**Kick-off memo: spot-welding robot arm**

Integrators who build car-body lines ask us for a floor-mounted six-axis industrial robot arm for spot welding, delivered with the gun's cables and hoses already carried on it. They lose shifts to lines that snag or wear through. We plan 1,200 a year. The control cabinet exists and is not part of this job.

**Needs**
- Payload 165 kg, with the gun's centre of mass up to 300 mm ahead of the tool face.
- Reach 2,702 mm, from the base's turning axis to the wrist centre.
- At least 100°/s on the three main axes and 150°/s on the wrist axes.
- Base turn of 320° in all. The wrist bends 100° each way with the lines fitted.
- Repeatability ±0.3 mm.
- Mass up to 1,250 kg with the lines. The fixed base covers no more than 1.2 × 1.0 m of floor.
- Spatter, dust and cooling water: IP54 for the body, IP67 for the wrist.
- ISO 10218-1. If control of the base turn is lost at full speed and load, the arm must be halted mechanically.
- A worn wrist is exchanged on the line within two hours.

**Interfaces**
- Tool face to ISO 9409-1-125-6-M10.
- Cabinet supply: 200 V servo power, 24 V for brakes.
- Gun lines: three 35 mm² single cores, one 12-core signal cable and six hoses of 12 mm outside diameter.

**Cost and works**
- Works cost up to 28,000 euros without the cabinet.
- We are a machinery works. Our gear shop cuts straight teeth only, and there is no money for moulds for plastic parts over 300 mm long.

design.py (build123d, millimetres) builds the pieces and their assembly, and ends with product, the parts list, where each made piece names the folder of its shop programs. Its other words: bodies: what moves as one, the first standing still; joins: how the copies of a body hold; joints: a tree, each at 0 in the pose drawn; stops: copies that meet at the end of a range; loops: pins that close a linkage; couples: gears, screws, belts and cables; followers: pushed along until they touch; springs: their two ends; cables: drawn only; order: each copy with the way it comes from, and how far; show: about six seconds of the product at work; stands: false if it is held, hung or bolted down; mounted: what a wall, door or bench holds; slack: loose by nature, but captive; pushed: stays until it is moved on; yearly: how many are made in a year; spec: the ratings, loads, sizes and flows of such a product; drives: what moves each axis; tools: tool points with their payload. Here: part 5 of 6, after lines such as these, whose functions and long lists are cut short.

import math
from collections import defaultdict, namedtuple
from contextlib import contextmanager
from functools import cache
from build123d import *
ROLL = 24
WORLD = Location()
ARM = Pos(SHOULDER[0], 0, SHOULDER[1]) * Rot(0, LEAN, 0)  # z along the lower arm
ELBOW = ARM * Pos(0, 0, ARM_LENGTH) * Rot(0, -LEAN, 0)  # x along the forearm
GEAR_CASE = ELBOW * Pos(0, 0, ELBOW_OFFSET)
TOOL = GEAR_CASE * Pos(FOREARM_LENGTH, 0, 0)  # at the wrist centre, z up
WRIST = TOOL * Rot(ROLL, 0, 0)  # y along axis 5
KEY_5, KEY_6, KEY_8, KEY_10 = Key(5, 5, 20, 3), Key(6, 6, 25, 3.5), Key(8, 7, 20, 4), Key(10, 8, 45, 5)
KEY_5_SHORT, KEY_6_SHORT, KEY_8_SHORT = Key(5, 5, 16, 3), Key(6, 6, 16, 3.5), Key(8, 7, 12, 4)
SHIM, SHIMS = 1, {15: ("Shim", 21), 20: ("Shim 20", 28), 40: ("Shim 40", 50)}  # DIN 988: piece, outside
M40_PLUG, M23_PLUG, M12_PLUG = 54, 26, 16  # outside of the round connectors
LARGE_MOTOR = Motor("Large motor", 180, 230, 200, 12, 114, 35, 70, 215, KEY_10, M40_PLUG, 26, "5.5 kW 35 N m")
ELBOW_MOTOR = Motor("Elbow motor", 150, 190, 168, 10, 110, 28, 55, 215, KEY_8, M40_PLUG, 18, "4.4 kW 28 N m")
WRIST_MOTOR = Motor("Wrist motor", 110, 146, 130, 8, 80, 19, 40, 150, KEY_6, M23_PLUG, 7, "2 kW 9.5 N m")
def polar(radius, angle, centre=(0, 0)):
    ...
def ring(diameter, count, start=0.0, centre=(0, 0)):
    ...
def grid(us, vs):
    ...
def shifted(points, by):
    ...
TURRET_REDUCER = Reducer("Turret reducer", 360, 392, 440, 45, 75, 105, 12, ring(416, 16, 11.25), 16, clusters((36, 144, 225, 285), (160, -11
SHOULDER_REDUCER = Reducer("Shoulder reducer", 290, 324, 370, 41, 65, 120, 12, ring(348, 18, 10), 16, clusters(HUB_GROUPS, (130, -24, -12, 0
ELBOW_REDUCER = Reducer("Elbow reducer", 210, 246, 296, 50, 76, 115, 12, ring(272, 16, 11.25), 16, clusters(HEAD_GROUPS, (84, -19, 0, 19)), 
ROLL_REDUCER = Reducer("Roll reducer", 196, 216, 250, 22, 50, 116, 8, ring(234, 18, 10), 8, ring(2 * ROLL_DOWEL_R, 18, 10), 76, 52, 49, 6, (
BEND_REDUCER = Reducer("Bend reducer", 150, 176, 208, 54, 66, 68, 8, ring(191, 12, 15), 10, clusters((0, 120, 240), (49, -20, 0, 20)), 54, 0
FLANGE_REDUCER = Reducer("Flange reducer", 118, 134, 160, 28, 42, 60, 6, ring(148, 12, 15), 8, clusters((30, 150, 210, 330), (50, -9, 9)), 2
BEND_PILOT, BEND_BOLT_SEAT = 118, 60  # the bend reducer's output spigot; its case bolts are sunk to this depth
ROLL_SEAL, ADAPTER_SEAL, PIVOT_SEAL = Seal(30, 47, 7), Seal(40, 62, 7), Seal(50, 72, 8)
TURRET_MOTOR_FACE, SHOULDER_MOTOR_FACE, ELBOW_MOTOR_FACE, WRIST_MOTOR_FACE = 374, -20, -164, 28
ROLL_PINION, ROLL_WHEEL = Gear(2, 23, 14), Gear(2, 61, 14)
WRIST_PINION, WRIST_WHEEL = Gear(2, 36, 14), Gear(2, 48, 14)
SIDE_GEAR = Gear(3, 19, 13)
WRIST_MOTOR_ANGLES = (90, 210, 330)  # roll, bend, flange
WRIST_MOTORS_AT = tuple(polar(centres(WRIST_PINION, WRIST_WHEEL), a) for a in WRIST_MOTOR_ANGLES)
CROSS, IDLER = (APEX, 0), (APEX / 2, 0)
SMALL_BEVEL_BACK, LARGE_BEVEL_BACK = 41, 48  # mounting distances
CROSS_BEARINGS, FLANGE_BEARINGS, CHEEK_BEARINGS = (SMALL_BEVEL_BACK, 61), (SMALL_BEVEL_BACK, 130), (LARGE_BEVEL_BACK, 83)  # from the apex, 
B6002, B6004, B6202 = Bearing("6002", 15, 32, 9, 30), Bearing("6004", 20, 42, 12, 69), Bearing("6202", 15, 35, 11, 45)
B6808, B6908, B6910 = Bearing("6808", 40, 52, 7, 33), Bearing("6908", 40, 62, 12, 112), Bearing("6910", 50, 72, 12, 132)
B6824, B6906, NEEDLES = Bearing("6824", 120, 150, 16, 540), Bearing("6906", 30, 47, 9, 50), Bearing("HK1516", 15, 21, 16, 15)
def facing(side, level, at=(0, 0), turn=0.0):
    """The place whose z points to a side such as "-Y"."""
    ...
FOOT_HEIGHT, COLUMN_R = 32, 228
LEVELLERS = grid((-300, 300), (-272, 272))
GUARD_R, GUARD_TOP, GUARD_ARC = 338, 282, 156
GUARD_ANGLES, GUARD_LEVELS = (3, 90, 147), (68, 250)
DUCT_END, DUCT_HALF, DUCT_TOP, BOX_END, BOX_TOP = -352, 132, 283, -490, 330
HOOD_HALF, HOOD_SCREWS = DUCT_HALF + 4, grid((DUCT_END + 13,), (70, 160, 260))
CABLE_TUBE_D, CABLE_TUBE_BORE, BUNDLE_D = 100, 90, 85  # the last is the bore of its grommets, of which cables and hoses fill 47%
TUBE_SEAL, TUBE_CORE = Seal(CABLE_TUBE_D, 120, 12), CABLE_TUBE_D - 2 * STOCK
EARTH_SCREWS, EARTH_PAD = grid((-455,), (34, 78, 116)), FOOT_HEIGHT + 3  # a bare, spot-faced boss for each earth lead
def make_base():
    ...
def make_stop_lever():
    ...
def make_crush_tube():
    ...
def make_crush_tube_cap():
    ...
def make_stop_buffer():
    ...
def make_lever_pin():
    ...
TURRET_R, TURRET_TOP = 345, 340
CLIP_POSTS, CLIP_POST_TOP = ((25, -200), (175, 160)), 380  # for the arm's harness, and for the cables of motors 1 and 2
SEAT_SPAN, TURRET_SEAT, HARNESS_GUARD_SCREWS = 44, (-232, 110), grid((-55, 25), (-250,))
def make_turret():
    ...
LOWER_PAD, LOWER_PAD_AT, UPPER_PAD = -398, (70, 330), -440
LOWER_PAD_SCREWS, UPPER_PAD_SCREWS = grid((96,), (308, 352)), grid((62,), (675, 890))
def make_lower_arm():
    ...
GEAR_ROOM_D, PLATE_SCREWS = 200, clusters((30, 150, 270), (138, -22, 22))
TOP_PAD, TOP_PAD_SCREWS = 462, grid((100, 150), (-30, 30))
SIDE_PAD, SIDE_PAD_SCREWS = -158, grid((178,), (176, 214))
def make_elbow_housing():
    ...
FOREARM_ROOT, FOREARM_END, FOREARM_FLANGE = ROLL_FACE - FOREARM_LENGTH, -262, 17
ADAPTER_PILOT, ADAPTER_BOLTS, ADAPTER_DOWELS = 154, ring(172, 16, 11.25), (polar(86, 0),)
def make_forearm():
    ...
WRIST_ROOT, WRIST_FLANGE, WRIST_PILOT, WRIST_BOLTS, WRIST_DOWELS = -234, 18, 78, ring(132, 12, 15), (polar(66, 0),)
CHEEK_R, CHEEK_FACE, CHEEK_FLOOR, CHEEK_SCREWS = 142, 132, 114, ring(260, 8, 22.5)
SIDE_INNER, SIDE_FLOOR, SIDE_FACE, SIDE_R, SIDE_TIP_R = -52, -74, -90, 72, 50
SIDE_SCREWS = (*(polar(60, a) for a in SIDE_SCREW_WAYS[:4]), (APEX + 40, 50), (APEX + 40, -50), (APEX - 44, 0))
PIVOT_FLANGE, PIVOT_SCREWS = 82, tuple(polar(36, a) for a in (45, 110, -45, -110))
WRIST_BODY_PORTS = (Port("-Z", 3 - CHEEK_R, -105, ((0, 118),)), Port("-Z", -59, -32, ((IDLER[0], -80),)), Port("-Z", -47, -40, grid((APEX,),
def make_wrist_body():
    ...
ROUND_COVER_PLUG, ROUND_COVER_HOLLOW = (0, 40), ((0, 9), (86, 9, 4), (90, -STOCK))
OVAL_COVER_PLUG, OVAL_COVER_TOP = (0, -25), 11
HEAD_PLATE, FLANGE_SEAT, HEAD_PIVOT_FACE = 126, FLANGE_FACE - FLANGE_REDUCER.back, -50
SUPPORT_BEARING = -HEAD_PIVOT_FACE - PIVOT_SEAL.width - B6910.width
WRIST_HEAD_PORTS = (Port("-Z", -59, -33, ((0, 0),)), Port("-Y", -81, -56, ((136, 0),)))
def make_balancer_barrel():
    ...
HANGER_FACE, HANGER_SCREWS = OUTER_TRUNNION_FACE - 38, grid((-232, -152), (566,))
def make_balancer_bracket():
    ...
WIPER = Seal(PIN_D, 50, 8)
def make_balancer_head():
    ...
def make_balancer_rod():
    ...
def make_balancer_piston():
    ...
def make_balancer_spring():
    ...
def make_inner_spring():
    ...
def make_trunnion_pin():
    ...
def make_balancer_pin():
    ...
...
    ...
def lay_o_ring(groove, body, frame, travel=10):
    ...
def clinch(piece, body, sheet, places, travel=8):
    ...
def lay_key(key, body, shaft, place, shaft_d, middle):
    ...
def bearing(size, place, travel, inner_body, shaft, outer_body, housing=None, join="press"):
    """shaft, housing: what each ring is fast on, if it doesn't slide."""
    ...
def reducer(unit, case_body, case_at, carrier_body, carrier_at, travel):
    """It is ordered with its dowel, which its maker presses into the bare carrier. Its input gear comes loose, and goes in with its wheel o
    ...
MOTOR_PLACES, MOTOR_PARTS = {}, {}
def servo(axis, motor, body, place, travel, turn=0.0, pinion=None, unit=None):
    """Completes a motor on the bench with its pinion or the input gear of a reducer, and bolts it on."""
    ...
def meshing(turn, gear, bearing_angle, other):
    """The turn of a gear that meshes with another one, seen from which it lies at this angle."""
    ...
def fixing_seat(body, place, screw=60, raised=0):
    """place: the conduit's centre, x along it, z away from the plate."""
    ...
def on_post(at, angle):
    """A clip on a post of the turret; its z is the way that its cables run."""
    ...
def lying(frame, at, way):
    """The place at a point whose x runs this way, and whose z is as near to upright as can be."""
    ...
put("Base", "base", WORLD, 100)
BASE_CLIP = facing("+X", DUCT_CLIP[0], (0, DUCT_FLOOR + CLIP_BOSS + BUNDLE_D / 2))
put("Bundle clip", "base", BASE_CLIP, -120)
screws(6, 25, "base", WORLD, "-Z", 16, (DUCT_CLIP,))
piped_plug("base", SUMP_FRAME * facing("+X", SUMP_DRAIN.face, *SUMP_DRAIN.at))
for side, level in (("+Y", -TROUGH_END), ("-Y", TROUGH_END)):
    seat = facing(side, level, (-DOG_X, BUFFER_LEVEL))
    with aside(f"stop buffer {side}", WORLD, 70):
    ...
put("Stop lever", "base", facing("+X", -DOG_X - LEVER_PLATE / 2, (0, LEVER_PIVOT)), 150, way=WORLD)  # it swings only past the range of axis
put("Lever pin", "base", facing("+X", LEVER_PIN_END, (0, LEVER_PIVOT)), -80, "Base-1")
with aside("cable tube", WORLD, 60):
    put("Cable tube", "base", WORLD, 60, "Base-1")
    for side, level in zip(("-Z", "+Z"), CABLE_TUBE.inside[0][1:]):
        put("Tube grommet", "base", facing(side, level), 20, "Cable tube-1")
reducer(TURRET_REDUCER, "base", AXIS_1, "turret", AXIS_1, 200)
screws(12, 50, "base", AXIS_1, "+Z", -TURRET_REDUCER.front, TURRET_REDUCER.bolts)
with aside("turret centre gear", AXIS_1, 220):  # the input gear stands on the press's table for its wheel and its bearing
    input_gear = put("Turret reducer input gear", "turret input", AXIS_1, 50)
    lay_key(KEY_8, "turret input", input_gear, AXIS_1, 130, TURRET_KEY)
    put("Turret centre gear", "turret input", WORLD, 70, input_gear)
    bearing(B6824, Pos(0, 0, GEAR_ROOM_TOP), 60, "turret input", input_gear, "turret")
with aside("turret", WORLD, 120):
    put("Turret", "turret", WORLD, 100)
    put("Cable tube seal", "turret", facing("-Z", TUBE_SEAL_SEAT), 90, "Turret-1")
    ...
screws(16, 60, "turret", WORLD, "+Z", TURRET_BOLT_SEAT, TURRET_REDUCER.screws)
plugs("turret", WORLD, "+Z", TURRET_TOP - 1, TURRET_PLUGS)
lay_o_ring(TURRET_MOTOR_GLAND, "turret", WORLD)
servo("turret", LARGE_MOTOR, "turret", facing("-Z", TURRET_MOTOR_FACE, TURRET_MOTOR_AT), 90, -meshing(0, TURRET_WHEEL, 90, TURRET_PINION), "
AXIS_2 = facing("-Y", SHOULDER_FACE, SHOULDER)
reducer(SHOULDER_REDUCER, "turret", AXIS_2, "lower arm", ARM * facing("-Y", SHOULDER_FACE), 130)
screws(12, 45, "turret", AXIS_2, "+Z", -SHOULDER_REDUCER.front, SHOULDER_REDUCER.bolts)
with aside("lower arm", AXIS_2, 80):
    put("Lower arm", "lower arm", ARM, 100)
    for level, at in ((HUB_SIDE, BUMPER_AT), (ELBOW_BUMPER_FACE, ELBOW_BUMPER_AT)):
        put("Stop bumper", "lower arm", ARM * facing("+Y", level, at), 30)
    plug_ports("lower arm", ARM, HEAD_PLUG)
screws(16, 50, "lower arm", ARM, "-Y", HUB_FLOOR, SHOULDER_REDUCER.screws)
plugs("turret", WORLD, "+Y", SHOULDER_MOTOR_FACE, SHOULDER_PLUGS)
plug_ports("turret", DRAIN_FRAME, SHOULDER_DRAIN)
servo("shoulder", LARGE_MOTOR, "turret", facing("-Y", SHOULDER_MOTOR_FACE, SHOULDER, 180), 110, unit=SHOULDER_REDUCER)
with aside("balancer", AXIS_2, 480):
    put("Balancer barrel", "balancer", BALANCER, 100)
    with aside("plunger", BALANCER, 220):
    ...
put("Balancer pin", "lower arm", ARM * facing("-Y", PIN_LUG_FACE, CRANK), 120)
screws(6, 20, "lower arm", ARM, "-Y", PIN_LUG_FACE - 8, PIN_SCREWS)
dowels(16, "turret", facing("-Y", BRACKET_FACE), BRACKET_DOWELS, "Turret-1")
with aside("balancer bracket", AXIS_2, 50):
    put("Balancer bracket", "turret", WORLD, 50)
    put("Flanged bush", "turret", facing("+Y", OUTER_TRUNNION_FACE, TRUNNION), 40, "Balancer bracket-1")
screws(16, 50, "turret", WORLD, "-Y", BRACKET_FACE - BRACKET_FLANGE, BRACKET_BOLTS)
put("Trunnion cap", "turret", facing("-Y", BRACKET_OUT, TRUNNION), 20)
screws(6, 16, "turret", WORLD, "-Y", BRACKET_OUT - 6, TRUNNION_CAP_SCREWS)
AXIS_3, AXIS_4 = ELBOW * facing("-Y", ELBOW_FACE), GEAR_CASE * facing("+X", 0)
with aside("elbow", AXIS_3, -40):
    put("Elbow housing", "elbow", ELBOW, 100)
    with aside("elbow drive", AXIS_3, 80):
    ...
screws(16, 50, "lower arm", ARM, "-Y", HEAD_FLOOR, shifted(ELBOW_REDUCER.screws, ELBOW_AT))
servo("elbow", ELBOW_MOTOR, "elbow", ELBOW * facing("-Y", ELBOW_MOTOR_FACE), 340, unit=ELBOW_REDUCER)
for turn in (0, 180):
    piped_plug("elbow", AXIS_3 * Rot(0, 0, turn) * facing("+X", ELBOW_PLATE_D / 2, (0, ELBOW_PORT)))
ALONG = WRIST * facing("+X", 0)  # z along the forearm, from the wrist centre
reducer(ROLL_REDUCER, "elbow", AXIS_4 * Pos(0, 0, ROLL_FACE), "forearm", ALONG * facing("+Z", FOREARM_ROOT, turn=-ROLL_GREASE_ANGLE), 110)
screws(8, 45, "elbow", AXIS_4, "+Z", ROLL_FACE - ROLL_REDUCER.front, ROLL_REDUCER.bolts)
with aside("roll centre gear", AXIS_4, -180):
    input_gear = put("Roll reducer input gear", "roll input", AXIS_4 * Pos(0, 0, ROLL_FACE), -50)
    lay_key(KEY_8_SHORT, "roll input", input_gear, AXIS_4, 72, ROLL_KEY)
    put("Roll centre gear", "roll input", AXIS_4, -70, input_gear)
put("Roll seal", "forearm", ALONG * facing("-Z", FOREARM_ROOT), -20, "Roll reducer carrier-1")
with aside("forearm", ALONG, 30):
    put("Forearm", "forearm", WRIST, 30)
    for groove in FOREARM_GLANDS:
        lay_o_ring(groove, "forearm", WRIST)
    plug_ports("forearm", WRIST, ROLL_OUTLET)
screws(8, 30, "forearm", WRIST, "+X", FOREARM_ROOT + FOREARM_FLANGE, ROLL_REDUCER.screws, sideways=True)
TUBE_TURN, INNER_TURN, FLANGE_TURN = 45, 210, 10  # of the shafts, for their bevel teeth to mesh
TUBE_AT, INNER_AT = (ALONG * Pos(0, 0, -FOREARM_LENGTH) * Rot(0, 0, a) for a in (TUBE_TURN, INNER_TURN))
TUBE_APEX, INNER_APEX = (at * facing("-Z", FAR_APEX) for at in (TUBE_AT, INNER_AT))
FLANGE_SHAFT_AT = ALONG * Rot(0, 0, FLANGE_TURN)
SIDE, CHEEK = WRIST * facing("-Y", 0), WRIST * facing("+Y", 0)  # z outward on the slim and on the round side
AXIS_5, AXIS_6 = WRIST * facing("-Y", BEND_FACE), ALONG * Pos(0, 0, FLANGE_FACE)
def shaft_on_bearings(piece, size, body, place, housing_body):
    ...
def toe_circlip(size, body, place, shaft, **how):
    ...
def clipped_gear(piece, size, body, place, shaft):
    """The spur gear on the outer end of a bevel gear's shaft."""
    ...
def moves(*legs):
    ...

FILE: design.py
with aside("wrist", ALONG, 960):
    put("Wrist body", "forearm", WRIST, 100)
    put("Driven bevel gear", "cheek shaft", CHEEK * Pos(*CROSS), 0, path=moves((0, -33.5, 0), (-190, 0, 0)))
    with aside("cheek shaft", CHEEK, 120):
        shaft_on_bearings("Cheek pinion shaft", CHEEK_SHAFT, "cheek shaft", CHEEK * Pos(*CROSS), "forearm")
    put("Circlip 42", "forearm", CHEEK * Pos(*CROSS, CHEEK_NECK[1]), 50, "Wrist body-1", "snap")
    toe_circlip(CHEEK_SHAFT, "cheek shaft", CHEEK * Pos(*CROSS), "Cheek pinion shaft-1", path=moves((0, -10, 0), (-150, 0, 0)))
    put("Small bevel gear", "cross shaft", SIDE * Pos(*CROSS), 0, path=moves((0, 26, 0), (-170, 0, 0)))
    with aside("cross shaft", SIDE, 90):
        shaft_on_bearings("Cross shaft", CROSS_SHAFT, "cross shaft", SIDE * Pos(*CROSS), "forearm")
    put("Circlip 32", "forearm", SIDE * Pos(*CROSS, CROSS_BEARINGS[1] + B6002.width), 30, "Wrist body-1", "snap")
    toe_circlip(CROSS_SHAFT, "cross shaft", SIDE * Pos(*CROSS), "Cross shaft-1", path=moves((0, 10, 0), (-150, 0, 0)))
    with aside("wrist head", ALONG, 220):
        put("Wrist head", "head", WRIST, 100)
        put("Small bevel gear", "flange input", FLANGE_SHAFT_AT, 0, path=moves((-22, 0, 0), (0, -90, 0)))
        with aside("flange shaft", ALONG, 160):
            shaft_on_bearings("Flange shaft", FLANGE_SHAFT, "flange input", FLANGE_SHAFT_AT, "head")
        put("Circlip 32", "head", ALONG * Pos(0, 0, FLANGE_BEARINGS[1] + B6002.width), 40, "Wrist head-1", "snap")
        toe_circlip(FLANGE_SHAFT, "flange input", FLANGE_SHAFT_AT, "Flange shaft-1", path=moves((-10, 0, 0), (0, -90, 0)))
        bearing(B6910, SIDE * Pos(0, 0, SUPPORT_BEARING), 30, "forearm", None, "head", "Wrist head-1")
        put("Pivot seal", "head", SIDE * facing("-Z", -HEAD_PIVOT_FACE), -20, "Wrist head-1")
        clipped_gear("Flange reducer input gear", FLANGE_SHAFT, "flange input", FLANGE_SHAFT_AT, "Flange shaft-1")
        reducer(FLANGE_REDUCER, "head", AXIS_6, "flange", AXIS_6, 50)
        screws(6, 25, "head", AXIS_6, "+Z", -FLANGE_REDUCER.front, FLANGE_REDUCER.bolts)
        plug_ports("head", WRIST, *WRIST_HEAD_PORTS)
    with aside("bend reducer", AXIS_5, -110):
        reducer(BEND_REDUCER, "forearm", AXIS_5, "head", AXIS_5, 50)
    screws(8, 20, "forearm", AXIS_5, "-Z", -BEND_BOLT_SEAT, BEND_REDUCER.bolts)
    screws(10, 70, "head", AXIS_5, "-Z", stack(BEND_REDUCER).end, BEND_REDUCER.screws)
    clipped_gear("Cheek pinion", CHEEK_SHAFT, "cheek shaft", CHEEK * Pos(*CROSS), "Cheek pinion shaft-1")
    with aside("cheek gear", CHEEK, 80):
        input_gear = put("Bend reducer input gear", "bend input", AXIS_5, -50)
        lay_key(KEY_8, "bend input", input_gear, AXIS_5, 25, BEND_KEY)
        put("Cheek gear", "bend input", CHEEK, 30, input_gear)
    with aside("round cover", CHEEK, 30):
        for piece in ("Round cover", "Round cover O-ring"):
            put(piece, "forearm", CHEEK * Pos(0, 0, CHEEK_FACE), -10)
    screws(6, 16, "forearm", CHEEK, "+Z", CHEEK_FACE + 4, CHEEK_SCREWS)
    plugs("forearm", CHEEK, "+Z", CHEEK_FACE + 17, (ROUND_COVER_PLUG,))
    with aside("wrist pivot", SIDE, 90):
        put("Wrist pivot", "forearm", SIDE, 30)
        with aside("pivot shaft", SIDE, 70):
            shaft_on_bearings("Cross shaft", CROSS_SHAFT, "pivot shaft", SIDE, "forearm")
        put("Circlip 32", "forearm", SIDE * Pos(0, 0, CROSS_BEARINGS[1] + B6002.width), 30, "Wrist pivot-1", "snap")
        put("Small bevel gear", "pivot shaft", SIDE, -40)
        toe_circlip(CROSS_SHAFT, "pivot shaft", SIDE, "Cross shaft-2")
    screws(4, 14, "forearm", SIDE, "+Z", -SIDE_FLOOR, PIVOT_SCREWS)
    clipped_gear("Side gear", CROSS_SHAFT, "pivot shaft", SIDE, "Cross shaft-2")
    clipped_gear("Side gear", CROSS_SHAFT, "cross shaft", SIDE * Pos(*CROSS), "Cross shaft-1")
    put("Idler pin", "forearm", SIDE * Pos(*IDLER), 40, "Wrist body-1")
    with aside("idler", SIDE, 30):
        put("Idler gear", "idler", SIDE * Pos(*IDLER) * Rot(0, 0, meshing(0, SIDE_GEAR, 0, SIDE_GEAR)), 30)
        bearing(B6002, SIDE * Pos(*IDLER, IDLER_BEARING), -20, "forearm", None, "idler", "Idler gear-1")
    put("Circlip 15", "forearm", SIDE * Pos(*IDLER, IDLER_CIRCLIP), 10, "Idler pin-1", "snap")
    with aside("oval cover", SIDE, 30):
        for piece in ("Oval cover", "Oval cover O-ring"):
            put(piece, "forearm", SIDE * Pos(0, 0, -SIDE_FACE), -10)
    screws(5, 12, "forearm", SIDE, "+Z", 3.5 - SIDE_FACE, SIDE_SCREWS)
    plugs("forearm", SIDE, "+Z", OVAL_COVER_TOP - 1 - SIDE_FACE, (OVAL_COVER_PLUG,))
    plug_ports("forearm", WRIST, *WRIST_BODY_PORTS)
    with aside("wrist shafts", ALONG, -130):
        put("Wrist adapter", "forearm", ALONG, 50)
        lay_o_ring(ADAPTER_GLAND, "forearm", ALONG, 80)
        dowels(6, "forearm", ALONG * Pos(0, 0, WRIST_ROOT), WRIST_DOWELS, "Wrist adapter-1")
        dowels(6, "forearm", ALONG * facing("-Z", FOREARM_END), ADAPTER_DOWELS, "Wrist adapter-1")
        with aside("driving bevel gear", ALONG, 90):
            put("Driving bevel gear", "tube shaft", TUBE_APEX, 30)
            put("Shim 40", "tube shaft", TUBE_APEX * Pos(0, 0, ADAPTER_BEARINGS[0] - SHIM), 80)
            bearing(B6908, TUBE_APEX * Pos(0, 0, ADAPTER_BEARINGS[0]), 80, "tube shaft", "Driving bevel gear-1", "forearm")
        bearing(B6908, TUBE_APEX * Pos(0, 0, ADAPTER_BEARINGS[1]), 80, "tube shaft", "Driving bevel gear-1", "forearm")
        put("Circlip 40", "tube shaft", TUBE_APEX * Pos(0, 0, DRIVING_CIRCLIP), 60, "Driving bevel gear-1", "snap")
        put("Adapter seal", "forearm", ALONG * Pos(0, 0, ADAPTER_SEAL_BACK), -50, "Wrist adapter-1")
        with aside("tube shaft", ALONG, -120):
            put("Steady sleeve", "tube shaft", TUBE_AT * Pos(0, 0, TUBE_MIDDLE), 30)
            put("Needle bearing", "tube shaft", TUBE_AT * Pos(0, 0, TUBE_MIDDLE - NEEDLES.width / 2), 60, "Steady sleeve-1")
            for side, end in zip(("+Z", "-Z"), TUBE_ENDS):
                put("Tube shaft", "tube shaft", TUBE_AT * facing(side, end), -50, "Steady sleeve-1")
        JOINS.append(["Tube shaft-2", "Driving bevel gear-1", "press"])
        with aside("inner shaft", ALONG, 1060):
            put("Inner shaft", "inner shaft", INNER_AT, 30)
            put("Circlip 15", "inner shaft", INNER_APEX * Pos(0, 0, DRIVING_HEX[0]), -50, "Inner shaft-1", "snap")
        bearing(B6202, INNER_APEX * Pos(0, 0, SMALL_BEVEL_BACK), -50, "inner shaft", None, "tube shaft", "Driving bevel gear-1")
        put("Shim", "inner shaft", INNER_APEX * Pos(0, 0, SMALL_BEVEL_BACK - SHIM), -40)
        for key, d, z in INNER_KEYS:
            lay_key(key, "inner shaft", "Inner shaft-1", INNER_AT, d, z)
        put("Small bevel gear", "inner shaft", INNER_APEX, -40)
        toe_circlip(CROSS_SHAFT, "inner shaft", INNER_APEX, "Inner shaft-1")
    screws(8, 50, "forearm", ALONG, "-Z", ADAPTER_BACK, WRIST_BOLTS)
    put("Tool flange", "flange", ALONG, 30)
    screws(8, 25, "flange", ALONG, "+Z", TOOL_BOLT_SEAT, FLANGE_REDUCER.screws)
screws(8, 30, "forearm", ALONG, "+Z", ADAPTER_FLANGE, ADAPTER_BOLTS, sideways=True)

# ---------------------------------------------------------------- wrist motors
with aside("tube shaft gear", AXIS_4, -90):
    put("Tube shaft gear", "tube shaft", TUBE_AT, 30)
    bearing(B6808, AXIS_4 * Pos(0, 0, TUBE_BEARING), 20, "tube shaft", "Tube shaft gear-1", "roll input", "Roll reducer input gear-1", "glue")
with aside("wrist motor plate", AXIS_4, -30):  # its gear is turned onto the key through the open motor pilots
    put("Wrist motor plate", "elbow", AXIS_4, 30)
    for groove in (GEAR_ROOM_GLAND, *WRIST_MOTOR_GLANDS):
        lay_o_ring(groove, "elbow", AXIS_4)
    with aside("inner shaft gear", AXIS_4, 30):
        put("Inner shaft gear", "inner shaft", INNER_AT, 30)
        bearing(B6906, AXIS_4 * Pos(0, 0, INNER_BEARING), -20, "inner shaft", "Inner shaft gear-1", "elbow", "Wrist motor plate-1", "glue")
screws(8, 35, "elbow", AXIS_4, "-Z", WRIST_MOTOR_FACE, PLATE_SCREWS)
plugs("elbow", AXIS_4, "-Z", WRIST_MOTOR_FACE, PLATE_PLUGS)
WRIST_DRIVES = (("roll", ROLL_PINION, ROLL_WHEEL, 0, -90), ("bend", WRIST_PINION, WRIST_WHEEL, ROLL + TUBE_TURN, -90), ("flange", WRIST_PINION, WRIST_WHEEL, ROLL + INNER_TURN, 0))  # the last is where the plug points
for (axis, pinion, wheel, wheel_turn, socket_turn), at, angle in zip(WRIST_DRIVES, WRIST_MOTORS_AT, WRIST_MOTOR_ANGLES):
    servo(axis, WRIST_MOTOR, "elbow", GEAR_CASE * facing("+X", WRIST_MOTOR_FACE, at, angle + socket_turn), 90, meshing(wheel_turn, wheel, angle, pinion) - angle - socket_turn, f"{axis.capitalize()} pinion")

# ---------------------------------------------------------------- guards and connector box
for side in (1, -1):
    with aside(f"drum guard {side}", facing("+Y", 0), 120 * side):
        guard = put("Drum guard", "base", WORLD if side > 0 else facing("-Z", GUARD_BOTTOM + GUARD_TOP), 50)
        put("Guard rim", "base", facing("+Z" if side > 0 else "-Z", GUARD_TOP - 1, turn=0.5), 40, guard, "weld", WORLD)  # stitch welded
    for angle in GUARD_ANGLES:
        screws(6, 12, "base", Rot(0, 0, side * angle), "+X", GUARD_R + GUARD_SHEET, grid((0,), GUARD_LEVELS), "Button")
several("Levelling screw", "base", [Pos(*p, 62) for p in LEVELLERS], 70)
for x, y in LEVELLERS:
    put("Lock nut", "base", Pos(x, y, FOOT_HEIGHT), 0, path=[[0, 0, 40], [0, y, 0]])
BASE_EARTHS, PANEL_EARTH = [facing("+Z", EARTH_PAD, at) for at in EARTH_SCREWS], facing("+X", PANEL_INSIDE, EARTH_STUD, -90)
several("Ring terminal", "base", BASE_EARTHS, 20)
several("Toothed washer", "base", [at * Pos(0, 0, TERMINAL_SHEET) for at in BASE_EARTHS], 20)
screws(6, 12, "base", WORLD, "+Z", EARTH_PAD + TERMINAL_SHEET + TOOTHED_WASHER, EARTH_SCREWS, "Button")
for side in (1, -1):
    put("Hood seal", "base", Pos(0, side * (DUCT_HALF + HOOD_HALF) / 2), 20 * side, "Base-1", "glue", facing("+Y", 0))
with aside("hood", facing("-X", 0), 60):
    put("Connector hood", "base", WORLD, 50)
    put("Hood side", "base", WORLD, 30, "Connector hood-1", "weld", facing("+Y", 0))
    put("Hood step", "base", WORLD, 90, "Connector hood-1", "weld", facing("+X", 0))
    put("Rating plate", "base", facing("-Y", -HOOD_SIDE), 10, "Connector hood-1", "glue")
    with aside("supply guard", AXIS_2, 30):
        put("Supply guard", "base", WORLD, 30)
        clinch("Clinch nut M6", "base", "Supply guard-1", [facing("-Y", -HOOD_SIDE - SUPPLY_GUARD.thickness, at) for at in SUPPLY_SCREWS])
        several("Harness clip", "base", [Pos(*at, SUPPLY_TOP - SUPPLY_GUARD.thickness - CLIP_FOOT) * facing("-X", 0) for at in SUPPLY_CLIPS], 160)
        screws(6, 10, "base", WORLD, "+Z", SUPPLY_TOP, SUPPLY_CLIPS, "Button")
    screws(6, 10, "base", WORLD, "+Y", -HOOD_HALF, SUPPLY_SCREWS, "Button")
with aside("connector panel", facing("-X", 0), 60):
    put("Connector panel", "base", WORLD, 50)
    for side, way in (("+Y", -1), ("-Y", 1)):
        clinch("Clinch nut M6", "base", "Connector panel-1", [facing(side, way * (HOOD_HALF - PANEL.thickness), at) for at in PANEL_SCREWS])
    clinch("Clinch nut M4", "base", "Connector panel-1", [facing("+X", PANEL_INSIDE, socket.at) * Pos(*at) for socket in SOCKETS for at in SOCKET_SCREWS])
    for piece, places in (("Standoff M3", shifted(BATTERY_BOARD_SCREWS, BATTERY_BOARD_AT)), ("Standoff M4", shifted(BATTERY_SCREWS, BATTERY_AT)), ("Earth stud", (EARTH_STUD,))):
        clinch(piece, "base", "Connector panel-1", [facing("+X", PANEL_FACE, at) for at in places], -20)
    for piece, z in (("Ring terminal", 0), ("Toothed washer", TERMINAL_SHEET), ("Earth nut", TERMINAL_SHEET + TOOTHED_WASHER)):
        put(piece, "base", PANEL_EARTH * Pos(0, 0, z), 20)
    for socket in SOCKETS:
        put(socket.name, "base", facing("-X", PANEL_FACE, socket.at), 30)
        screws(4, 10, "base", facing("-X", PANEL_FACE, socket.at), "+Z", 5, SOCKET_SCREWS)
    several("Bulkhead coupling", "base", [facing("-X", PANEL_FACE, at) for at in COUPLINGS_AT], 30)
    several("Bulkhead nut", "base", [facing("+X", PANEL_INSIDE, at) for at in COUPLINGS_AT], 30)
    put("Battery board", "base", facing("+X", PANEL_FACE + STANDOFF, BATTERY_BOARD_AT), 30)
    screws(3, 8, "base", WORLD, "+X", PANEL_FACE + STANDOFF + BOARD, shifted(BATTERY_BOARD_SCREWS, BATTERY_BOARD_AT))
    put("Battery pack", "base", facing("+X", PANEL_FACE + STANDOFF, BATTERY_AT), 30)
    screws(4, 10, "base", WORLD, "+X", PANEL_FACE + STANDOFF + 3, shifted(BATTERY_SCREWS, BATTERY_AT))
for side, level in (("+Y", HOOD_SIDE), ("-Y", -HOOD_SIDE)):
    screws(6, 12, "base", WORLD, side, level, HOOD_SCREWS, "Button")
    screws(6, 10, "base", WORLD, side, level, PANEL_SCREWS, "Button")

# ---------------------------------------------------------------- dress pack
SEAT_1 = Pos(*TURRET_SEAT, TURRET_TOP + SEAT_R) * Rot(0, 0, 180)
SEAT_2 = facing("-Y", HANGER_FACE - BRACKET_SHEET - SEAT_R, HANGER_SEAT, HANGER_SLOPE)
SEAT_3, SEAT_4 = (ARM * facing("-Y", ARM_SEAT_FACE - SEAT_R, at, 90) for at in (LOWER_SEAT, UPPER_SEAT))
SEAT_5 = ELBOW * facing("-Y", ELBOW_SEAT_FACE - SEAT_R, ELBOW_SEAT_AT, ELBOW_SEAT_SLOPE)
SEAT_6 = ELBOW * facing("-Z", DECK_UNDER - SEAT_R, UNDER_SEAT)
SEAT_7 = ELBOW * facing("+Z", DECK_TOP + SPACER + SEAT_R, INLET, 180)
HARNESS_Y = PLATE_UNDER + CLIP_FOOT
HARNESS_CLIP, MOTOR_CLIP = (on_post(at, angle) for at, angle in zip(CLIP_POSTS, (-72, 90)))
ELBOW_CLIP = ELBOW * Pos(ELBOW_CLIP_AT[0], ELBOW_SEAT_FACE + BRACKET_SHEET + CLIP_FOOT, ELBOW_CLIP_AT[1])
several("Set screw", "turret", [Pos(*at, CLIP_POST_TOP + 7) for at in CLIP_POSTS], 12)
for clip in (HARNESS_CLIP, MOTOR_CLIP):
    put("Harness clip", "turret", clip, 10, way=WORLD)
put("Harness guard", "turret", WORLD, 30, way=AXIS_2)
screws(6, 12, "turret", WORLD, "+Z", TURRET_TOP + HARNESS_GUARD.thickness, HARNESS_GUARD_SCREWS, "Button")
put("Conduit hanger", "turret", WORLD, 30, way=AXIS_2)
screws(8, 20, "turret", WORLD, "-Y", HANGER_FACE - BRACKET_SHEET, HANGER_SCREWS)
for piece, level, holes, (x, z) in (("Lower arm bracket", LOWER_PAD, LOWER_PAD_SCREWS, CLIPS[0]), ("Upper arm bracket", UPPER_PAD, UPPER_PAD_SCREWS, CLIPS[1])):
    with aside(piece.lower(), AXIS_2, 30):
        bracket = put(piece, "lower arm", ARM, 30)
        put("Seat plate", "lower arm", ARM * facing("-Y", PLATE_UNDER, (x - CLIP_OFFSET[0], z)), 30, bracket, "weld")
        put("Harness clip", "lower arm", ARM * Pos(x, HARNESS_Y, z), 60)
        screws(6, 12, "lower arm", ARM, "-Y", ARM_SEAT_FACE, ((x, z),), "Button")
    screws(8, 20, "lower arm", ARM, "-Y", level - BRACKET_SHEET, holes)
put("Equipment bracket", "elbow", ELBOW, 30, way=AXIS_2)
screws(8, 20, "elbow", ELBOW, "-Y", SIDE_PAD - BRACKET_SHEET, SIDE_PAD_SCREWS)
put("Harness clip", "elbow", ELBOW_CLIP, 90)
screws(6, 12, "elbow", ELBOW, "-Y", ELBOW_SEAT_FACE, (ELBOW_CLIP_AT,), "Button")
with aside("box stand", ELBOW, 30):
    put("Box stand", "elbow", ELBOW, 30)
    clinch("Clinch nut M6", "elbow", "Box stand-1", [ELBOW * facing("-Z", DECK_UNDER - STAND.thickness, at) for at in STAND_SCREWS])
screws(8, 16, "elbow", ELBOW, "+Z", TOP_PAD + STAND.thickness, TOP_PAD_SCREWS)
SEAM, LANE = ELBOW * Pos(0, 0, BOX_SEAM), ELBOW * facing("+X", 0, (NEAR_LANE, BOX_SEAM))
put("Box deck", "elbow", ELBOW, 30)
put("Box tray", "elbow", SEAM, 30)
screws(6, 16, "elbow", ELBOW, "+Z", DECK_TOP, STAND_SCREWS, "Button")  # low heads, for the slider to pass over
with aside("retractor", ELBOW, 100):
    put("Wrist conduit", "slider", TOOL, 100)
    put("Outlet guide", "elbow", LANE * Pos(0, 0, OUTLET[0] - OUTLET_WIDTH / 2), -880)
    put("Spring holder", "elbow", LANE * Pos(0, 0, HOLDERS_AT[1] + HOLDER_WIDTH) * Rot(0, 180, 0), 790)
    put("Return spring", "elbow", LANE * Pos(0, 0, SLIDER_AT + SLIDER_WIDTH), -770)
    put("Slider", "slider", LANE * Pos(0, 0, SLIDER_AT), -50, way=ELBOW)
    put("Slider cap", "slider", LANE * Pos(0, 0, SLIDER_AT), 50, way=ELBOW)
    screws(5, 50, "slider", LANE * Pos(0, 0, SLIDER_AT), "+Y", SLIDER_TOP, SLIDER_SCREWS)
    put("Stop tube", "elbow", LANE * Pos(0, -GUIDE_DROP), -30, way=ELBOW)
    put("Guide rod", "elbow", LANE * Pos(0, -GUIDE_DROP), -770)
    put("Rod post", "elbow", LANE * Pos(0, 0, HOLDERS_AT[0]), -30)
screws(6, 25, "elbow", ELBOW, "-Z", DECK_UNDER, HOLDER_SCREWS)
screws(6, 20, "elbow", ELBOW, "-Z", DECK_UNDER, OUTLET_SCREWS)
put("Box lid", "elbow", SEAM, 80)
screws(4, 12, "elbow", SEAM, "+Z", SHELL, SEAM_SCREWS)
for x, y in SEAM_SCREWS:
    put("Seam nut", "elbow", SEAM * facing("-Z", -SHELL, (x, y)), 0, path=[[0, 0, -12], [-120, 0, 0] if x < 0 else [BOX_FRONT + 120 - x, 0, 0]] if y <= BOX_MIDDLE else [[0, 0, -12], [0, 120, 0]])
fixing_seat("turret", SEAT_1, 65)
for body, seat in (("turret", SEAT_2), ("lower arm", SEAT_3), ("lower arm", SEAT_4), ("elbow", SEAT_5), ("elbow", SEAT_6)):
    fixing_seat(body, seat)
fixing_seat("elbow", SEAT_7, raised=SPACER)
BALLS = [lying(TOOL, at, way) for at, way, _ in CONDUIT_GRIPS[1:]]


def clasp(piece, shell, body, place):
    """Two like half shells round the conduit, each screwed to the other."""
    halves = (place, place * FLIP)
    for half in halves:
        put(piece, body, half, 60)
    for half in halves:
        put("Tapping screw", body, half * Pos(0, shell.screws, EAR), 16)


for ball in BALLS:
    clasp("Ball half", BALL_SHELL, "slider", ball * Rot(110, 0, 0))
STALK_PLANE = TOOL * facing("+X", 0)
SLEEVE = TOOL * Pos(SLEEVE_X, *SLEEVE_AT)
# The flange's ring stays behind the tool's pilot rim, and so sits 5 mm further back than the sleeve's
RINGS = (STALK_PLANE * facing("+Z", TOOL_STEP - RING_SHEET, turn=STALK_ANGLE), STALK_PLANE * facing("+Z", RING_BACK, SLEEVE_AT, STALK_ANGLE + STALK_BEND + 180))
with aside("stalk", ALONG, 40):  # MIG welded
    put("Flange ring", "flange", RINGS[0], 30, "Tool flange-1", "clamp")
    put("Stalk", "flange", STALK_PLANE * facing("+Z", RING_MIDDLE, polar(STALK_ROOT, STALK_ANGLE), STALK_ANGLE), 30, "Flange ring-1", "weld")
    put("Sleeve ring", "flange", RINGS[1], 30, "Stalk-1", "weld")
with aside("ball sleeve", ALONG, -50):
    put("Sleeve bottom", "flange", SLEEVE * FLIP, 30, "Sleeve ring-1", "clamp")
    with aside("swivel", SLEEVE, 60):
        clasp("Swivel half", SWIVEL_SHELL, "swivel", SLEEVE * Pos(-SWIVEL_NECK, 0))
    put("Sleeve top", "flange", SLEEVE, 60, "Sleeve ring-1", "clamp")
    several("Tapping screw", "flange", [SLEEVE * Pos(0, s * SLEEVE_SHELL.screws, EAR) for s in (1, -1)], 16)
for place, size in zip(RINGS, (FLANGE_RING, SLEEVE_RING)):
    screws(5, 25, "flange", place * clamp_screw(size), "+Z", 0, ((0, 0),))

put("Set screw", "flange", RINGS[1] * SLEEVE_SET_SCREW, 20)
TIE, GUN_PLUG = TOOL * Pos(500, 142, 78) * Rot(0, -12, 0), TOOL * Pos(438, 150, -366) * Rot(0, 10, 0)
put("Gun connector", "gun plug", GUN_PLUG, -40)


# ================================================================ cable ways
def via(body, frame, at=(0, 0, 0), way=(1, 0, 0)):
    return [body, spot(frame, *at), heading(frame, *way)]


def run(body, frame, *rows):
    """Points of a cable, each with the way that it runs there."""
    return [via(body, frame, row[:3], row[3:]) for row in rows]


def cable(d, finish, *parts):
    return {"d": d, "finish": finish, "through": [p for part in parts for p in part]}


def through(body, *places):
    return [via(body, place, (x, 0, 0)) for place in places for x in (-22, 22)]


def clipped(body, clip, x=0, y=0):
    return [via(body, clip, (x, y, z), (0, 0, 1)) for z in (-14, 14)]


def plug_end(body, socket, d):
    return [via(body, socket, (d / 2, 0, -PLUG_TAIL * d), (0, 0, 1))]


def power_end(axis, body):
    motor, place = MOTOR_PLACES[axis]
    socket = place * motor_socket(motor)
    return [via(body, socket, (0, 0, -STRAIGHT_PLUG), (0, 0, 1))] if motor is ELBOW_MOTOR else plug_end(body, socket, motor.plug)


def encoder_end(axis, body):
    motor, place = MOTOR_PLACES[axis]
    return plug_end(body, place * encoder_socket(motor), M12_PLUG)


def behind(socket, up=0):
    return run("base", WORLD, (PANEL_FACE + 16, socket.at[0], socket.at[1] + up, 1, 0, 0))


def riser(radius, angle):
    """From the clip in the duct, in a slack bow through the base, and up the cable tube: 850 mm lie free to twist before the turret's clips."""
    x, y = polar(radius, angle)
    return [*clipped("base", BASE_CLIP, y, -x), *run("base", WORLD, (-222, y, 76 - x, 1, 0, -0.15), (-98, y, 48 - x, 1, 0, 0), (x, y, 146, 0, 0, 1)), *run("turret", WORLD, (x, y, CABLE_TUBE_ENDS[1] - 8, 0, 0, 1))]


def strand(way, at):
    """One line of a bundle that runs this way. It keeps its place across the bundle, without twisting."""
    points, side, last = [], Vector(0, 1, 0), Vector(1, 0, 0)
    for body, middle, direction in way:
        ahead = Vector(*direction)
        side, last = side - (last + ahead) * (side.dot(ahead) / (1 + last.dot(ahead))), ahead
        points.append([body, [round(v, 3) for v in Vector(*middle) + side * at[0] + ahead.cross(side) * at[1]], direction])
    return points


def crimped(terminal, way):
    return [via("base", terminal, (TERMINAL_LENGTH, 0, TERMINAL_BARREL / 2), (way, 0, 0))]


BLACK, CONDUIT, EARTH = "black rubber", "#2e2e2c plastic", "#8fbf2a plastic"
POWER_D = 20  # four cores of 10 mm2 and a brake pair
EARTH_D, WELD_D, SIGNAL_D, HOSE_D = 8, 13, 10, 12  # 16 mm2; a single core of 35 mm2; 12 cores of 0.75 mm2; a hose of 8 bore
BRANCH = (-275, -60, 345, -0.3, 1, 0)  # where the harness divides, behind the wrist motors
# In the pale sleeve: diameter, socket and height on it, place in the cable tube, and place in the sleeve
TRUNKS = ((POWER_D, ARM_SOCKET, -30, (32, 279), (11, -6)), (22, ARM_SOCKET, 0, (31, 238), (-11, -6)), (14, ENCODER_SOCKET, -36, (33, 312), (1, 13)))
TRUNK_ENDS = (run("elbow", ELBOW, (-240, -140, 285, -0.6, 1, 0), (-250, 40, 170, 0.4, 1, -0.8), (-20, 245, 20, 1, 0, -0.3)) + power_end("elbow", "elbow"), *[run("elbow", ELBOW, BRANCH)] * 2)
CONDUIT_WAY = [
    *through("turret", SEAT_1), *run("turret", WORLD, (-455, -85, 395, 0, -1, 0.1), (-420, -330, 428, 0.4, -1, 0.12), (-215, -490, 450, 1, 0, 0.13)), *through("turret", SEAT_2),
    *run("turret", WORLD, (250, -530, 548, 1, -0.2, 0.5)), *run("lower arm", ARM, (38, -552, 105, -0.12, 0, 1)), *through("lower arm", SEAT_3, SEAT_4),
    *run("lower arm", ARM, (-140, -500, 1185, -0.45, 0.45, 1)), *run("elbow", ELBOW, (-335, -345, 40, -0.35, 0.55, 1)), *through("elbow", SEAT_5),
    *run("elbow", ELBOW, (-90, -222, 352, 0.55, 0.6, 0.6), (5, 10, 478, 0.25, 1, 0.05)), *through("elbow", SEAT_6)]
SECOND_WAY = [  # along the lower arm the weld power has a conduit of its own
    via("turret", SEAT_2, (40, 0, 0)), *run("turret", WORLD, (265, -470, 520, 1, 0, 0.55)),
    *run("lower arm", ARM, (52, -490, 90, -0.08, 0, 1), (-12, -482, 292, 0, 0, 1), (-12, -482, 368, 0, 0, 1), (-52, -482, 895, 0, 0, 1), (-52, -482, 955, 0, 0, 1), (-140, -500, 1185, -0.45, 0.45, 1))]
HARNESS_WAY = [
    *clipped("turret", HARNESS_CLIP), *run("turret", WORLD, (122, -345, 408, 0.75, -0.65, 0.12), (300, -452, 500, 0.8, -0.2, 0.6)),
    *run("lower arm", ARM, (72, -472, 70, 0.1, 0, 1), *((x, HARNESS_Y, z + along, 0, 0, 1) for x, z in CLIPS for along in (-40, 14)), (-62, -482, 1165, -0.35, 0.12, 1)),
    *run("elbow", ELBOW, (-205, -335, 45, -0.25, 1, 0.35)), *clipped("elbow", ELBOW_CLIP)]
RETRACTED_WAY = [
    *through("elbow", SEAT_7), *run("elbow", SEAM, (BOX_TURN, FAR_LANE, 0, -1, 0, 0), (BOX_TURN - BOX_R + LANE_HALF, BOX_MIDDLE, 0, 0, -1, 0)),
    *run("slider", SEAM, (BOX_TURN, NEAR_LANE, 0, 1, 0, 0), (HOLDERS_AT[0], NEAR_LANE, 0, 1, 0, 0))]
OPEN_SPAN = run("elbow", ELBOW, *((x, FAR_LANE, 490 - x / 10, 1, 0, -0.1) for x in (355, 375, 420, 440)))  # between the two conduits the hoses lie bare, and are coupled
SLEEVED_BOW = [OPEN_SPAN[-1], *run("elbow", ELBOW, (565, FAR_LANE, 522, 0, 0, 1)), RETRACTED_WAY[0]]
SWIVEL_WAY = [via("slider", BALLS[-1], (40, 0, 0)), via("swivel", SLEEVE, (SWIVEL_END - SWIVEL_NECK - 1, 0, 0), (1, -0.3, 0.4)), via("swivel", SLEEVE, (38, 0, 0))]
TAPE = [via("flange", TIE, (0, 0, z), (0, 0, -1)) for z in (15, -15)]


def gun_way(along_the_arm):
    """The middle of the gun's bundle, from the duct's mouth to the tape."""
    return [*run("base", WORLD, (-362, 11, 97, 1, 0, 0)), *riser(16, 135), *run("turret", WORLD, (-85, 70, 440, -0.85, 0.5, 0)), *along_the_arm, *OPEN_SPAN, SLEEVED_BOW[1], *RETRACTED_WAY,
            *through("slider", SEAM * Pos(*OUTLET)), *[via("slider", ball, (x, 0, 0)) for ball in BALLS for x in (-40, 40)][:-1], *SWIVEL_WAY, via("flange", SLEEVE, (120, 0, 0)), *TAPE]


HOSE_WAY = gun_way(CONDUIT_WAY)
WELD_WAY = gun_way(CONDUIT_WAY[:CONDUIT_WAY.index(via("turret", SEAT_2, (22, 0, 0))) + 1] + SECOND_WAY + CONDUIT_WAY[CONDUIT_WAY.index(SECOND_WAY[-1]) + 1:])
COUPLED = HOSE_WAY.index(OPEN_SPAN[1])
WELD_CORES, ROUND_THE_CORES = ring(15.2, 3), ring(40.4, 7)  # places across the bundle
FEED, RETURN = "#5aa5e0 plastic", "#c8372d plastic"
# Water to and from gun and transformer, and two air lines, in the order of their couplings: finish, place round the cores, and the x and z of the lower end
HOSES = ((RETURN, 3, (444, -510)), (FEED, 4, (458, -480)), (RETURN, 2, (440, -520)), ("#22403a plastic", 5, (478, -420)), (FEED, 1, (469, -470)), ("#b4b2aa plastic", 6, (488, -380)))
SIGNAL_PLACE, WRAP_D = 0, 56
CABLES = [
    *(cable(d, BLACK, behind(socket, up), riser(*in_tube), strand(HARNESS_WAY, in_sleeve), end) for (d, socket, up, in_tube, in_sleeve), end in zip(TRUNKS, TRUNK_ENDS)),  # elbow power, wrist power, and their encoders
    *(cable(WELD_D, BLACK, behind(WELD_SOCKET, up), strand(WELD_WAY + [via("gun plug", GUN_PLUG, (5, 0, 0), (0, 0, -1))], at)) for (_, up), at in zip(WELD_SOCKET.contacts[0][1], WELD_CORES)),
    cable(SIGNAL_D, "#8d8a84 plastic", behind(WELD_SOCKET, 26), strand(HOSE_WAY, ROUND_THE_CORES[SIGNAL_PLACE]), [via("gun plug", GUN_PLUG, (-15, 0, 0), (0, 0, -1))]),
    *(cable(HOSE_D, finish, run("base", WORLD, (PANEL_FACE + 16, y, z, 1, 0, 0), (PANEL_FACE + 66, 0.8 * y, z - 66, 0, -y / 200, -1)),
            strand(HOSE_WAY + run("flange", TOOL, (536, 142, -220, -0.04, 0, -1), (x, 142, end, -0.45, 0, -1)), ROUND_THE_CORES[k])) for (y, z), (finish, k, (x, end)) in zip(COUPLINGS_AT, HOSES)),
    *(cable(HOSE_D + 4, "#c9c7c0 plastic", strand(HOSE_WAY, ROUND_THE_CORES[k])[COUPLED:COUPLED + 2]) for _, k, _ in HOSES),  # their couplings
    *(cable(EARTH_D, EARTH, behind(socket, 48), run("base", WORLD, (-412, (socket.at[0] + 2 * y) / 3, 105, 0.1, 0, -1)), crimped(terminal, -1))
      for socket, (_, y), terminal in zip((BASE_SOCKET, WELD_SOCKET), EARTH_SCREWS, BASE_EARTHS)),
    cable(EARTH_D, EARTH, crimped(PANEL_EARTH, 1), run("base", WORLD, (-452, 120, 254, 1, 0.2, -0.5), (-420, 122, 190, 0.1, 0, -1), (-404, 118, 75, 0, 0, -1)), crimped(BASE_EARTHS[2], -1)),
    *(cable(2, finish, run("base", WORLD, (PANEL_FACE + STANDOFF + 9, BATTERY_AT[0] + 29, z, 0, 1, 0), (PANEL_INSIDE + 26, -12, z, 0, 1, 0), (PANEL_FACE + STANDOFF + BOARD, BATTERY_BOARD_AT[0] - 26, z + 8, -1, 0, 0)))
      for finish, z in (("#c8372d plastic", BATTERY_AT[1]), (BLACK, BATTERY_AT[1] + 2.5))),
    cable(4, BLACK, run("base", WORLD, (PANEL_FACE + STANDOFF + BOARD, BATTERY_BOARD_AT[0] + 26, BATTERY_BOARD_AT[1], 1, 0, 0), (PANEL_FACE + 50, 0, 275, 0, -1, -0.1), (PANEL_FACE + 46, -122, 220, 0, 0, -1),
                        (PANEL_FACE + 16, ENCODER_SOCKET.at[0], 158, -1, 0, 0))),
    *(cable(d, BLACK, behind(socket, up), riser(*in_tube), run("turret", WORLD, (105, 36 + across, 434 + high, 1, 0.5, 0)), clipped("turret", MOTOR_CLIP, across, high), run("turret", WORLD, *bow), end)
      for d, socket, up, in_tube, (across, high), bow, end in (
          (POWER_D, BASE_SOCKET, -12, (32, 23), (11, -4), ((150, 300, 520, -0.1, 0.2, 1), (128, 245, 698, -0.15, -1, 0)), power_end("turret", "turret")),
          (POWER_D, BASE_SOCKET, -40, (32, 345), (-11, -4), ((200, 350, 540, 0.1, 0, 1),), power_end("shoulder", "turret")),
          (6, ENCODER_SOCKET, 10, (37, 48), (5, 14), ((110, 290, 540, -0.5, 0.1, 1), (30, 200, 683, -0.3, -1, 0)), encoder_end("turret", "turret")),
          (6, ENCODER_SOCKET, -10, (19, 315), (-5, 14), ((260, 300, 520, 0.6, 0.2, 1),), encoder_end("shoulder", "turret")))),
    cable(HARNESS_D, "#ddd5c6 plastic", HARNESS_WAY),
    *(cable(d, BLACK, run("elbow", ELBOW, BRANCH, bow), end(axis, "elbow"))
      for axis, bow in (("roll", (-250, 30, 390, 1, 0.5, 0.5)), ("bend", (-262, -10, 262, 0.6, -0.7, -0.5)), ("flange", (-255, 70, 280, 0.6, 0.7, -0.5))) for d, end in ((12, power_end), (6, encoder_end))),
    cable(6, BLACK, run("elbow", ELBOW, BRANCH, (-170, 170, 150, 0.6, 0.3, -1), (10, 190, -120, 1, 0, -0.1), (30, 170, -20, -0.3, -0.3, 1)), encoder_end("elbow", "elbow")),
    cable(CONDUIT_D, CONDUIT, CONDUIT_WAY, OPEN_SPAN[:1]),
    cable(WRAP_D, BLACK, SLEEVED_BOW),
    cable(SECOND_D, CONDUIT, SECOND_WAY),
    cable(CONDUIT_D, CONDUIT, RETRACTED_WAY),
    cable(CONDUIT_D, CONDUIT, SWIVEL_WAY),
    cable(WRAP_D, BLACK, TAPE),
    cable(8, "#7fae8f plastic", [via("gun plug", GUN_PLUG, (-10, 0, -150), (-0.3, 0, -1))], run("flange", TOOL, (356, 150, -556, -1, 0, -1))),
]

if __name__ == "__main__":
    assembly = Compound(children=[
        PLACES["Base"][0] * make_base(),  # Base-1
        PLACES["Bundle clip"][0] * make_pipe_clip(BUNDLE_D),  # Bundle clip-1
        *[at * make_cap_screw(6, 25) for at in PLACES["Cap screw M6x25"]],  # Cap screw M6x25
        *[at * make_crush_tube() for at in PLACES["Crush tube"]],  # Crush tube
        *[at * make_crush_tube_cap() for at in PLACES["Crush tube cap"]],  # Crush tube cap
        *[at * make_stop_buffer() for at in PLACES["Stop buffer"]],  # Stop buffer
        *[at * make_button_screw(8, 30) for at in PLACES["Button screw M8x30"]],  # Button screw M8x30
        PLACES["Stop lever"][0] * make_stop_lever(),  # Stop lever-1
        PLACES["Lever pin"][0] * make_lever_pin(),  # Lever pin-1
        PLACES["Cable tube"][0] * make_cable_tube(),  # Cable tube-1
        *[at * make_tube_grommet() for at in PLACES["Tube grommet"]],  # Tube grommet
        PLACES["Turret reducer case"][0] * make_reducer_case(TURRET_REDUCER),  # Turret reducer case-1
        PLACES["Turret reducer O-ring"][0] * make_o_ring(TURRET_REDUCER.body),  # Turret reducer O-ring-1
        *[at * make_reducer_bearing(TURRET_REDUCER) for at in PLACES["Turret reducer bearing"]],  # Turret reducer bearing
        PLACES["Turret reducer support bearing"][0] * make_reducer_support(TURRET_REDUCER),  # Turret reducer support bearing-1
        PLACES["Turret reducer carrier"][0] * make_reducer_carrier(TURRET_REDUCER),  # Turret reducer carrier-1
        *[at * make_reducer_disc(TURRET_REDUCER) for at in PLACES["Turret reducer disc"]],  # Turret reducer disc
        *[at * make_reducer_crank(TURRET_REDUCER) for at in PLACES["Turret reducer crank"]],  # Turret reducer crank
        PLACES["Turret reducer input gear"][0] * make_reducer_input(TURRET_REDUCER),  # Turret reducer input gear-1
        *[at * make_dowel(10) for at in PLACES["Dowel"]],  # Dowel
        *[at * make_cap_screw(12, 50) for at in PLACES["Cap screw M12x50"]],  # Cap screw M12x50
        *[at * make_key(KEY_8) for at in PLACES["Key 8x7x20"]],  # Key 8x7x20
        PLACES["Turret centre gear"][0] * make_turret_centre_gear(),  # Turret centre gear-1
        PLACES["Bearing 6824 inner"][0] * make_inner_ring(B6824),  # Bearing 6824 inner-1
        PLACES["Bearing 6824 outer"][0] * make_outer_ring(B6824),  # Bearing 6824 outer-1
        PLACES["Turret"][0] * make_turret(),  # Turret-1
        PLACES["Cable tube seal"][0] * make_shaft_seal(*TUBE_SEAL),  # Cable tube seal-1
        PLACES["O-ring 290"][0] * make_face_seal(290),  # O-ring 290-1
        PLACES["Shoulder input seal"][0] * make_shaft_seal(SHOULDER_REDUCER.sun, 68, 8),  # Shoulder input seal-1
        *[at * make_flanged_bush() for at in PLACES["Flanged bush"]],  # Flanged bush
        PLACES["Stop dog"][0] * make_stop_dog(),  # Stop dog-1
        PLACES["Dog washer"][0] * make_dog_washer(),  # Dog washer-1
        PLACES["Cap screw M12x20"][0] * make_cap_screw(12, 20),  # Cap screw M12x20-1
        *[at * make_cap_screw(16, 60) for at in PLACES["Cap screw M16x60"]],  # Cap screw M16x60
        *[at * make_sealing_ring() for at in PLACES["Sealing ring"]],  # Sealing ring
        *[at * make_grease_plug() for at in PLACES["Grease plug"]],  # Grease plug
        PLACES["O-ring 122"][0] * make_face_seal(122),  # O-ring 122-1
        *[at * make_motor_frame(LARGE_MOTOR) for at in PLACES["Large motor frame"]],  # Large motor frame
        *[at * make_motor_stator(LARGE_MOTOR) for at in PLACES["Large motor stator"]],  # Large motor stator
        *[at * make_motor_rotor(LARGE_MOTOR) for at in PLACES["Large motor rotor"]],  # Large motor rotor
        *[at * make_motor_brake(LARGE_MOTOR) for at in PLACES["Large motor brake"]],  # Large motor brake
        *[at * make_motor_bearing(LARGE_MOTOR) for at in PLACES["Large motor bearing"]],  # Large motor bearing
        *[at * make_angled_plug(LARGE_MOTOR.plug) for at in PLACES["Large motor plug"]],  # Large motor plug
        *[at * make_motor_encoder() for at in PLACES["Large motor encoder"]],  # Large motor encoder
        *[at * make_angled_plug(M12_PLUG) for at in PLACES["Large motor encoder plug"]],  # Large motor encoder plug
        *[at * make_key(KEY_10) for at in PLACES["Key 10x8x45"]],  # Key 10x8x45
        PLACES["Turret pinion"][0] * make_turret_pinion(),  # Turret pinion-1
        *[at * make_cap_screw(12, 35) for at in PLACES["Cap screw M12x35"]],  # Cap screw M12x35
        PLACES["Shoulder reducer case"][0] * make_reducer_case(SHOULDER_REDUCER),  # Shoulder reducer case-1
        PLACES["Shoulder reducer O-ring"][0] * make_o_ring(SHOULDER_REDUCER.body),  # Shoulder reducer O-ring-1
        *[at * make_reducer_bearing(SHOULDER_REDUCER) for at in PLACES["Shoulder reducer bearing"]],  # Shoulder reducer bearing
        PLACES["Shoulder reducer carrier"][0] * make_reducer_carrier(SHOULDER_REDUCER),  # Shoulder reducer carrier-1
        *[at * make_reducer_disc(SHOULDER_REDUCER) for at in PLACES["Shoulder reducer disc"]],  # Shoulder reducer disc
        *[at * make_reducer_crank(SHOULDER_REDUCER) for at in PLACES["Shoulder reducer crank"]],  # Shoulder reducer crank
        *[at * make_cap_screw(12, 45) for at in PLACES["Cap screw M12x45"]],  # Cap screw M12x45
        PLACES["Lower arm"][0] * make_lower_arm(),  # Lower arm-1
        *[at * make_stop_bumper() for at in PLACES["Stop bumper"]],  # Stop bumper
        *[at * make_cap_screw(16, 50) for at in PLACES["Cap screw M16x50"]],  # Cap screw M16x50
        PLACES["Shoulder reducer input gear"][0] * make_reducer_input(SHOULDER_REDUCER),  # Shoulder reducer input gear-1
        PLACES["Cap screw M12x25"][0] * make_cap_screw(12, 25),  # Cap screw M12x25-1
        PLACES["Balancer barrel"][0] * make_balancer_barrel(),  # Balancer barrel-1
        PLACES["Balancer piston"][0] * make_balancer_piston(),  # Balancer piston-1
        PLACES["Balancer rod"][0] * make_balancer_rod(),  # Balancer rod-1
        PLACES["Balancer spring"][0] * make_balancer_spring(),  # Balancer spring-1
        PLACES["Inner spring"][0] * make_inner_spring(),  # Inner spring-1
        PLACES["Balancer head"][0] * make_balancer_head(),  # Balancer head-1
        PLACES["Rod guide bush"][0] * make_wrapped_bush_bush(),  # Rod guide bush-1
        PLACES["Rod wiper"][0] * make_shaft_seal(*WIPER),  # Rod wiper-1
        *[at * make_cap_screw(10, 35) for at in PLACES["Cap screw M10x35"]],  # Cap screw M10x35
        PLACES["Rod end"][0] * make_rod_end(),  # Rod end-1
        *[at * make_trunnion_pin() for at in PLACES["Trunnion pin"]],  # Trunnion pin
        PLACES["Balancer pin"][0] * make_balancer_pin(),  # Balancer pin-1
        *[at * make_cap_screw(6, 20) for at in PLACES["Cap screw M6x20"]],  # Cap screw M6x20
        *[at * make_dowel(16) for at in PLACES["Large dowel"]],  # Large dowel
        PLACES["Balancer bracket"][0] * make_balancer_bracket(),  # Balancer bracket-1
        PLACES["Trunnion cap"][0] * make_trunnion_cap(),  # Trunnion cap-1
        *[at * make_cap_screw(6, 16) for at in PLACES["Cap screw M6x16"]],  # Cap screw M6x16
        PLACES["Elbow housing"][0] * make_elbow_housing(),  # Elbow housing-1
        PLACES["Elbow reducer case"][0] * make_reducer_case(ELBOW_REDUCER),  # Elbow reducer case-1
        PLACES["Elbow reducer O-ring"][0] * make_o_ring(ELBOW_REDUCER.body),  # Elbow reducer O-ring-1
        *[at * make_reducer_bearing(ELBOW_REDUCER) for at in PLACES["Elbow reducer bearing"]],  # Elbow reducer bearing
        PLACES["Elbow reducer carrier"][0] * make_reducer_carrier(ELBOW_REDUCER),  # Elbow reducer carrier-1
        *[at * make_reducer_disc(ELBOW_REDUCER) for at in PLACES["Elbow reducer disc"]],  # Elbow reducer disc
        *[at * make_reducer_crank(ELBOW_REDUCER) for at in PLACES["Elbow reducer crank"]],  # Elbow reducer crank
        PLACES["Elbow motor plate"][0] * make_elbow_motor_plate(),  # Elbow motor plate-1
        PLACES["O-ring 212"][0] * make_face_seal(212),  # O-ring 212-1
        PLACES["Elbow input seal"][0] * make_shaft_seal(ELBOW_REDUCER.sun, 55, 8),  # Elbow input seal-1
        *[at * make_cap_screw(8, 30) for at in PLACES["Cap screw M8x30"]],  # Cap screw M8x30
        PLACES["Elbow motor frame"][0] * make_motor_frame(ELBOW_MOTOR),  # Elbow motor frame-1
        PLACES["Elbow motor stator"][0] * make_motor_stator(ELBOW_MOTOR),  # Elbow motor stator-1
        PLACES["Elbow motor rotor"][0] * make_motor_rotor(ELBOW_MOTOR),  # Elbow motor rotor-1
        PLACES["Elbow motor brake"][0] * make_motor_brake(ELBOW_MOTOR),  # Elbow motor brake-1
        *[at * make_motor_bearing(ELBOW_MOTOR) for at in PLACES["Elbow motor bearing"]],  # Elbow motor bearing
        PLACES["Elbow motor plug"][0] * make_straight_plug(ELBOW_MOTOR.plug),  # Elbow motor plug-1
        PLACES["Elbow motor encoder"][0] * make_motor_encoder(),  # Elbow motor encoder-1
        PLACES["Elbow motor encoder plug"][0] * make_angled_plug(M12_PLUG),  # Elbow motor encoder plug-1
        PLACES["Elbow reducer input gear"][0] * make_reducer_input(ELBOW_REDUCER),  # Elbow reducer input gear-1
        *[at * make_cap_screw(10, 30) for at in PLACES["Cap screw M10x30"]],  # Cap screw M10x30
        *[at * make_grease_pipe() for at in PLACES["Grease pipe"]],  # Grease pipe
        PLACES["Roll reducer case"][0] * make_reducer_case(ROLL_REDUCER),  # Roll reducer case-1
        PLACES["Roll reducer O-ring"][0] * make_o_ring(ROLL_REDUCER.body),  # Roll reducer O-ring-1
        *[at * make_reducer_bearing(ROLL_REDUCER) for at in PLACES["Roll reducer bearing"]],  # Roll reducer bearing
        PLACES["Roll reducer support bearing"][0] * make_reducer_support(ROLL_REDUCER),  # Roll reducer support bearing-1
        PLACES["Roll reducer carrier"][0] * make_reducer_carrier(ROLL_REDUCER),  # Roll reducer carrier-1
        *[at * make_reducer_disc(ROLL_REDUCER) for at in PLACES["Roll reducer disc"]],  # Roll reducer disc
        *[at * make_reducer_crank(ROLL_REDUCER) for at in PLACES["Roll reducer crank"]],  # Roll reducer crank
        PLACES["Roll reducer input gear"][0] * make_reducer_input(ROLL_REDUCER),  # Roll reducer input gear-1
        *[at * make_dowel(6) for at in PLACES["Small dowel"]],  # Small dowel
        *[at * make_cap_screw(8, 45) for at in PLACES["Cap screw M8x45"]],  # Cap screw M8x45
        *[at * make_cap_screw(8, 35) for at in PLACES["Cap screw M8x35"]],  # Cap screw M8x35
        PLACES["Key 8x7x12"][0] * make_key(KEY_8_SHORT),  # Key 8x7x12-1
        PLACES["Roll centre gear"][0] * make_roll_centre_gear(),  # Roll centre gear-1
        PLACES["Roll seal"][0] * make_shaft_seal(*ROLL_SEAL),  # Roll seal-1
        PLACES["Forearm"][0] * make_forearm(),  # Forearm-1
        PLACES["O-ring 150"][0] * make_face_seal(150),  # O-ring 150-1

        PLACES["O-ring 9"][0] * make_face_seal(9),  # O-ring 9-1
        PLACES["Wrist body"][0] * make_wrist_body(),  # Wrist body-1
        PLACES["Driven bevel gear"][0] * make_driven_bevel_gear(),  # Driven bevel gear-1
        PLACES["Cheek pinion shaft"][0] * make_cheek_pinion_shaft(),  # Cheek pinion shaft-1
        *[at * make_inner_ring(B6004) for at in PLACES["Bearing 6004 inner"]],  # Bearing 6004 inner
        *[at * make_outer_ring(B6004) for at in PLACES["Bearing 6004 outer"]],  # Bearing 6004 outer
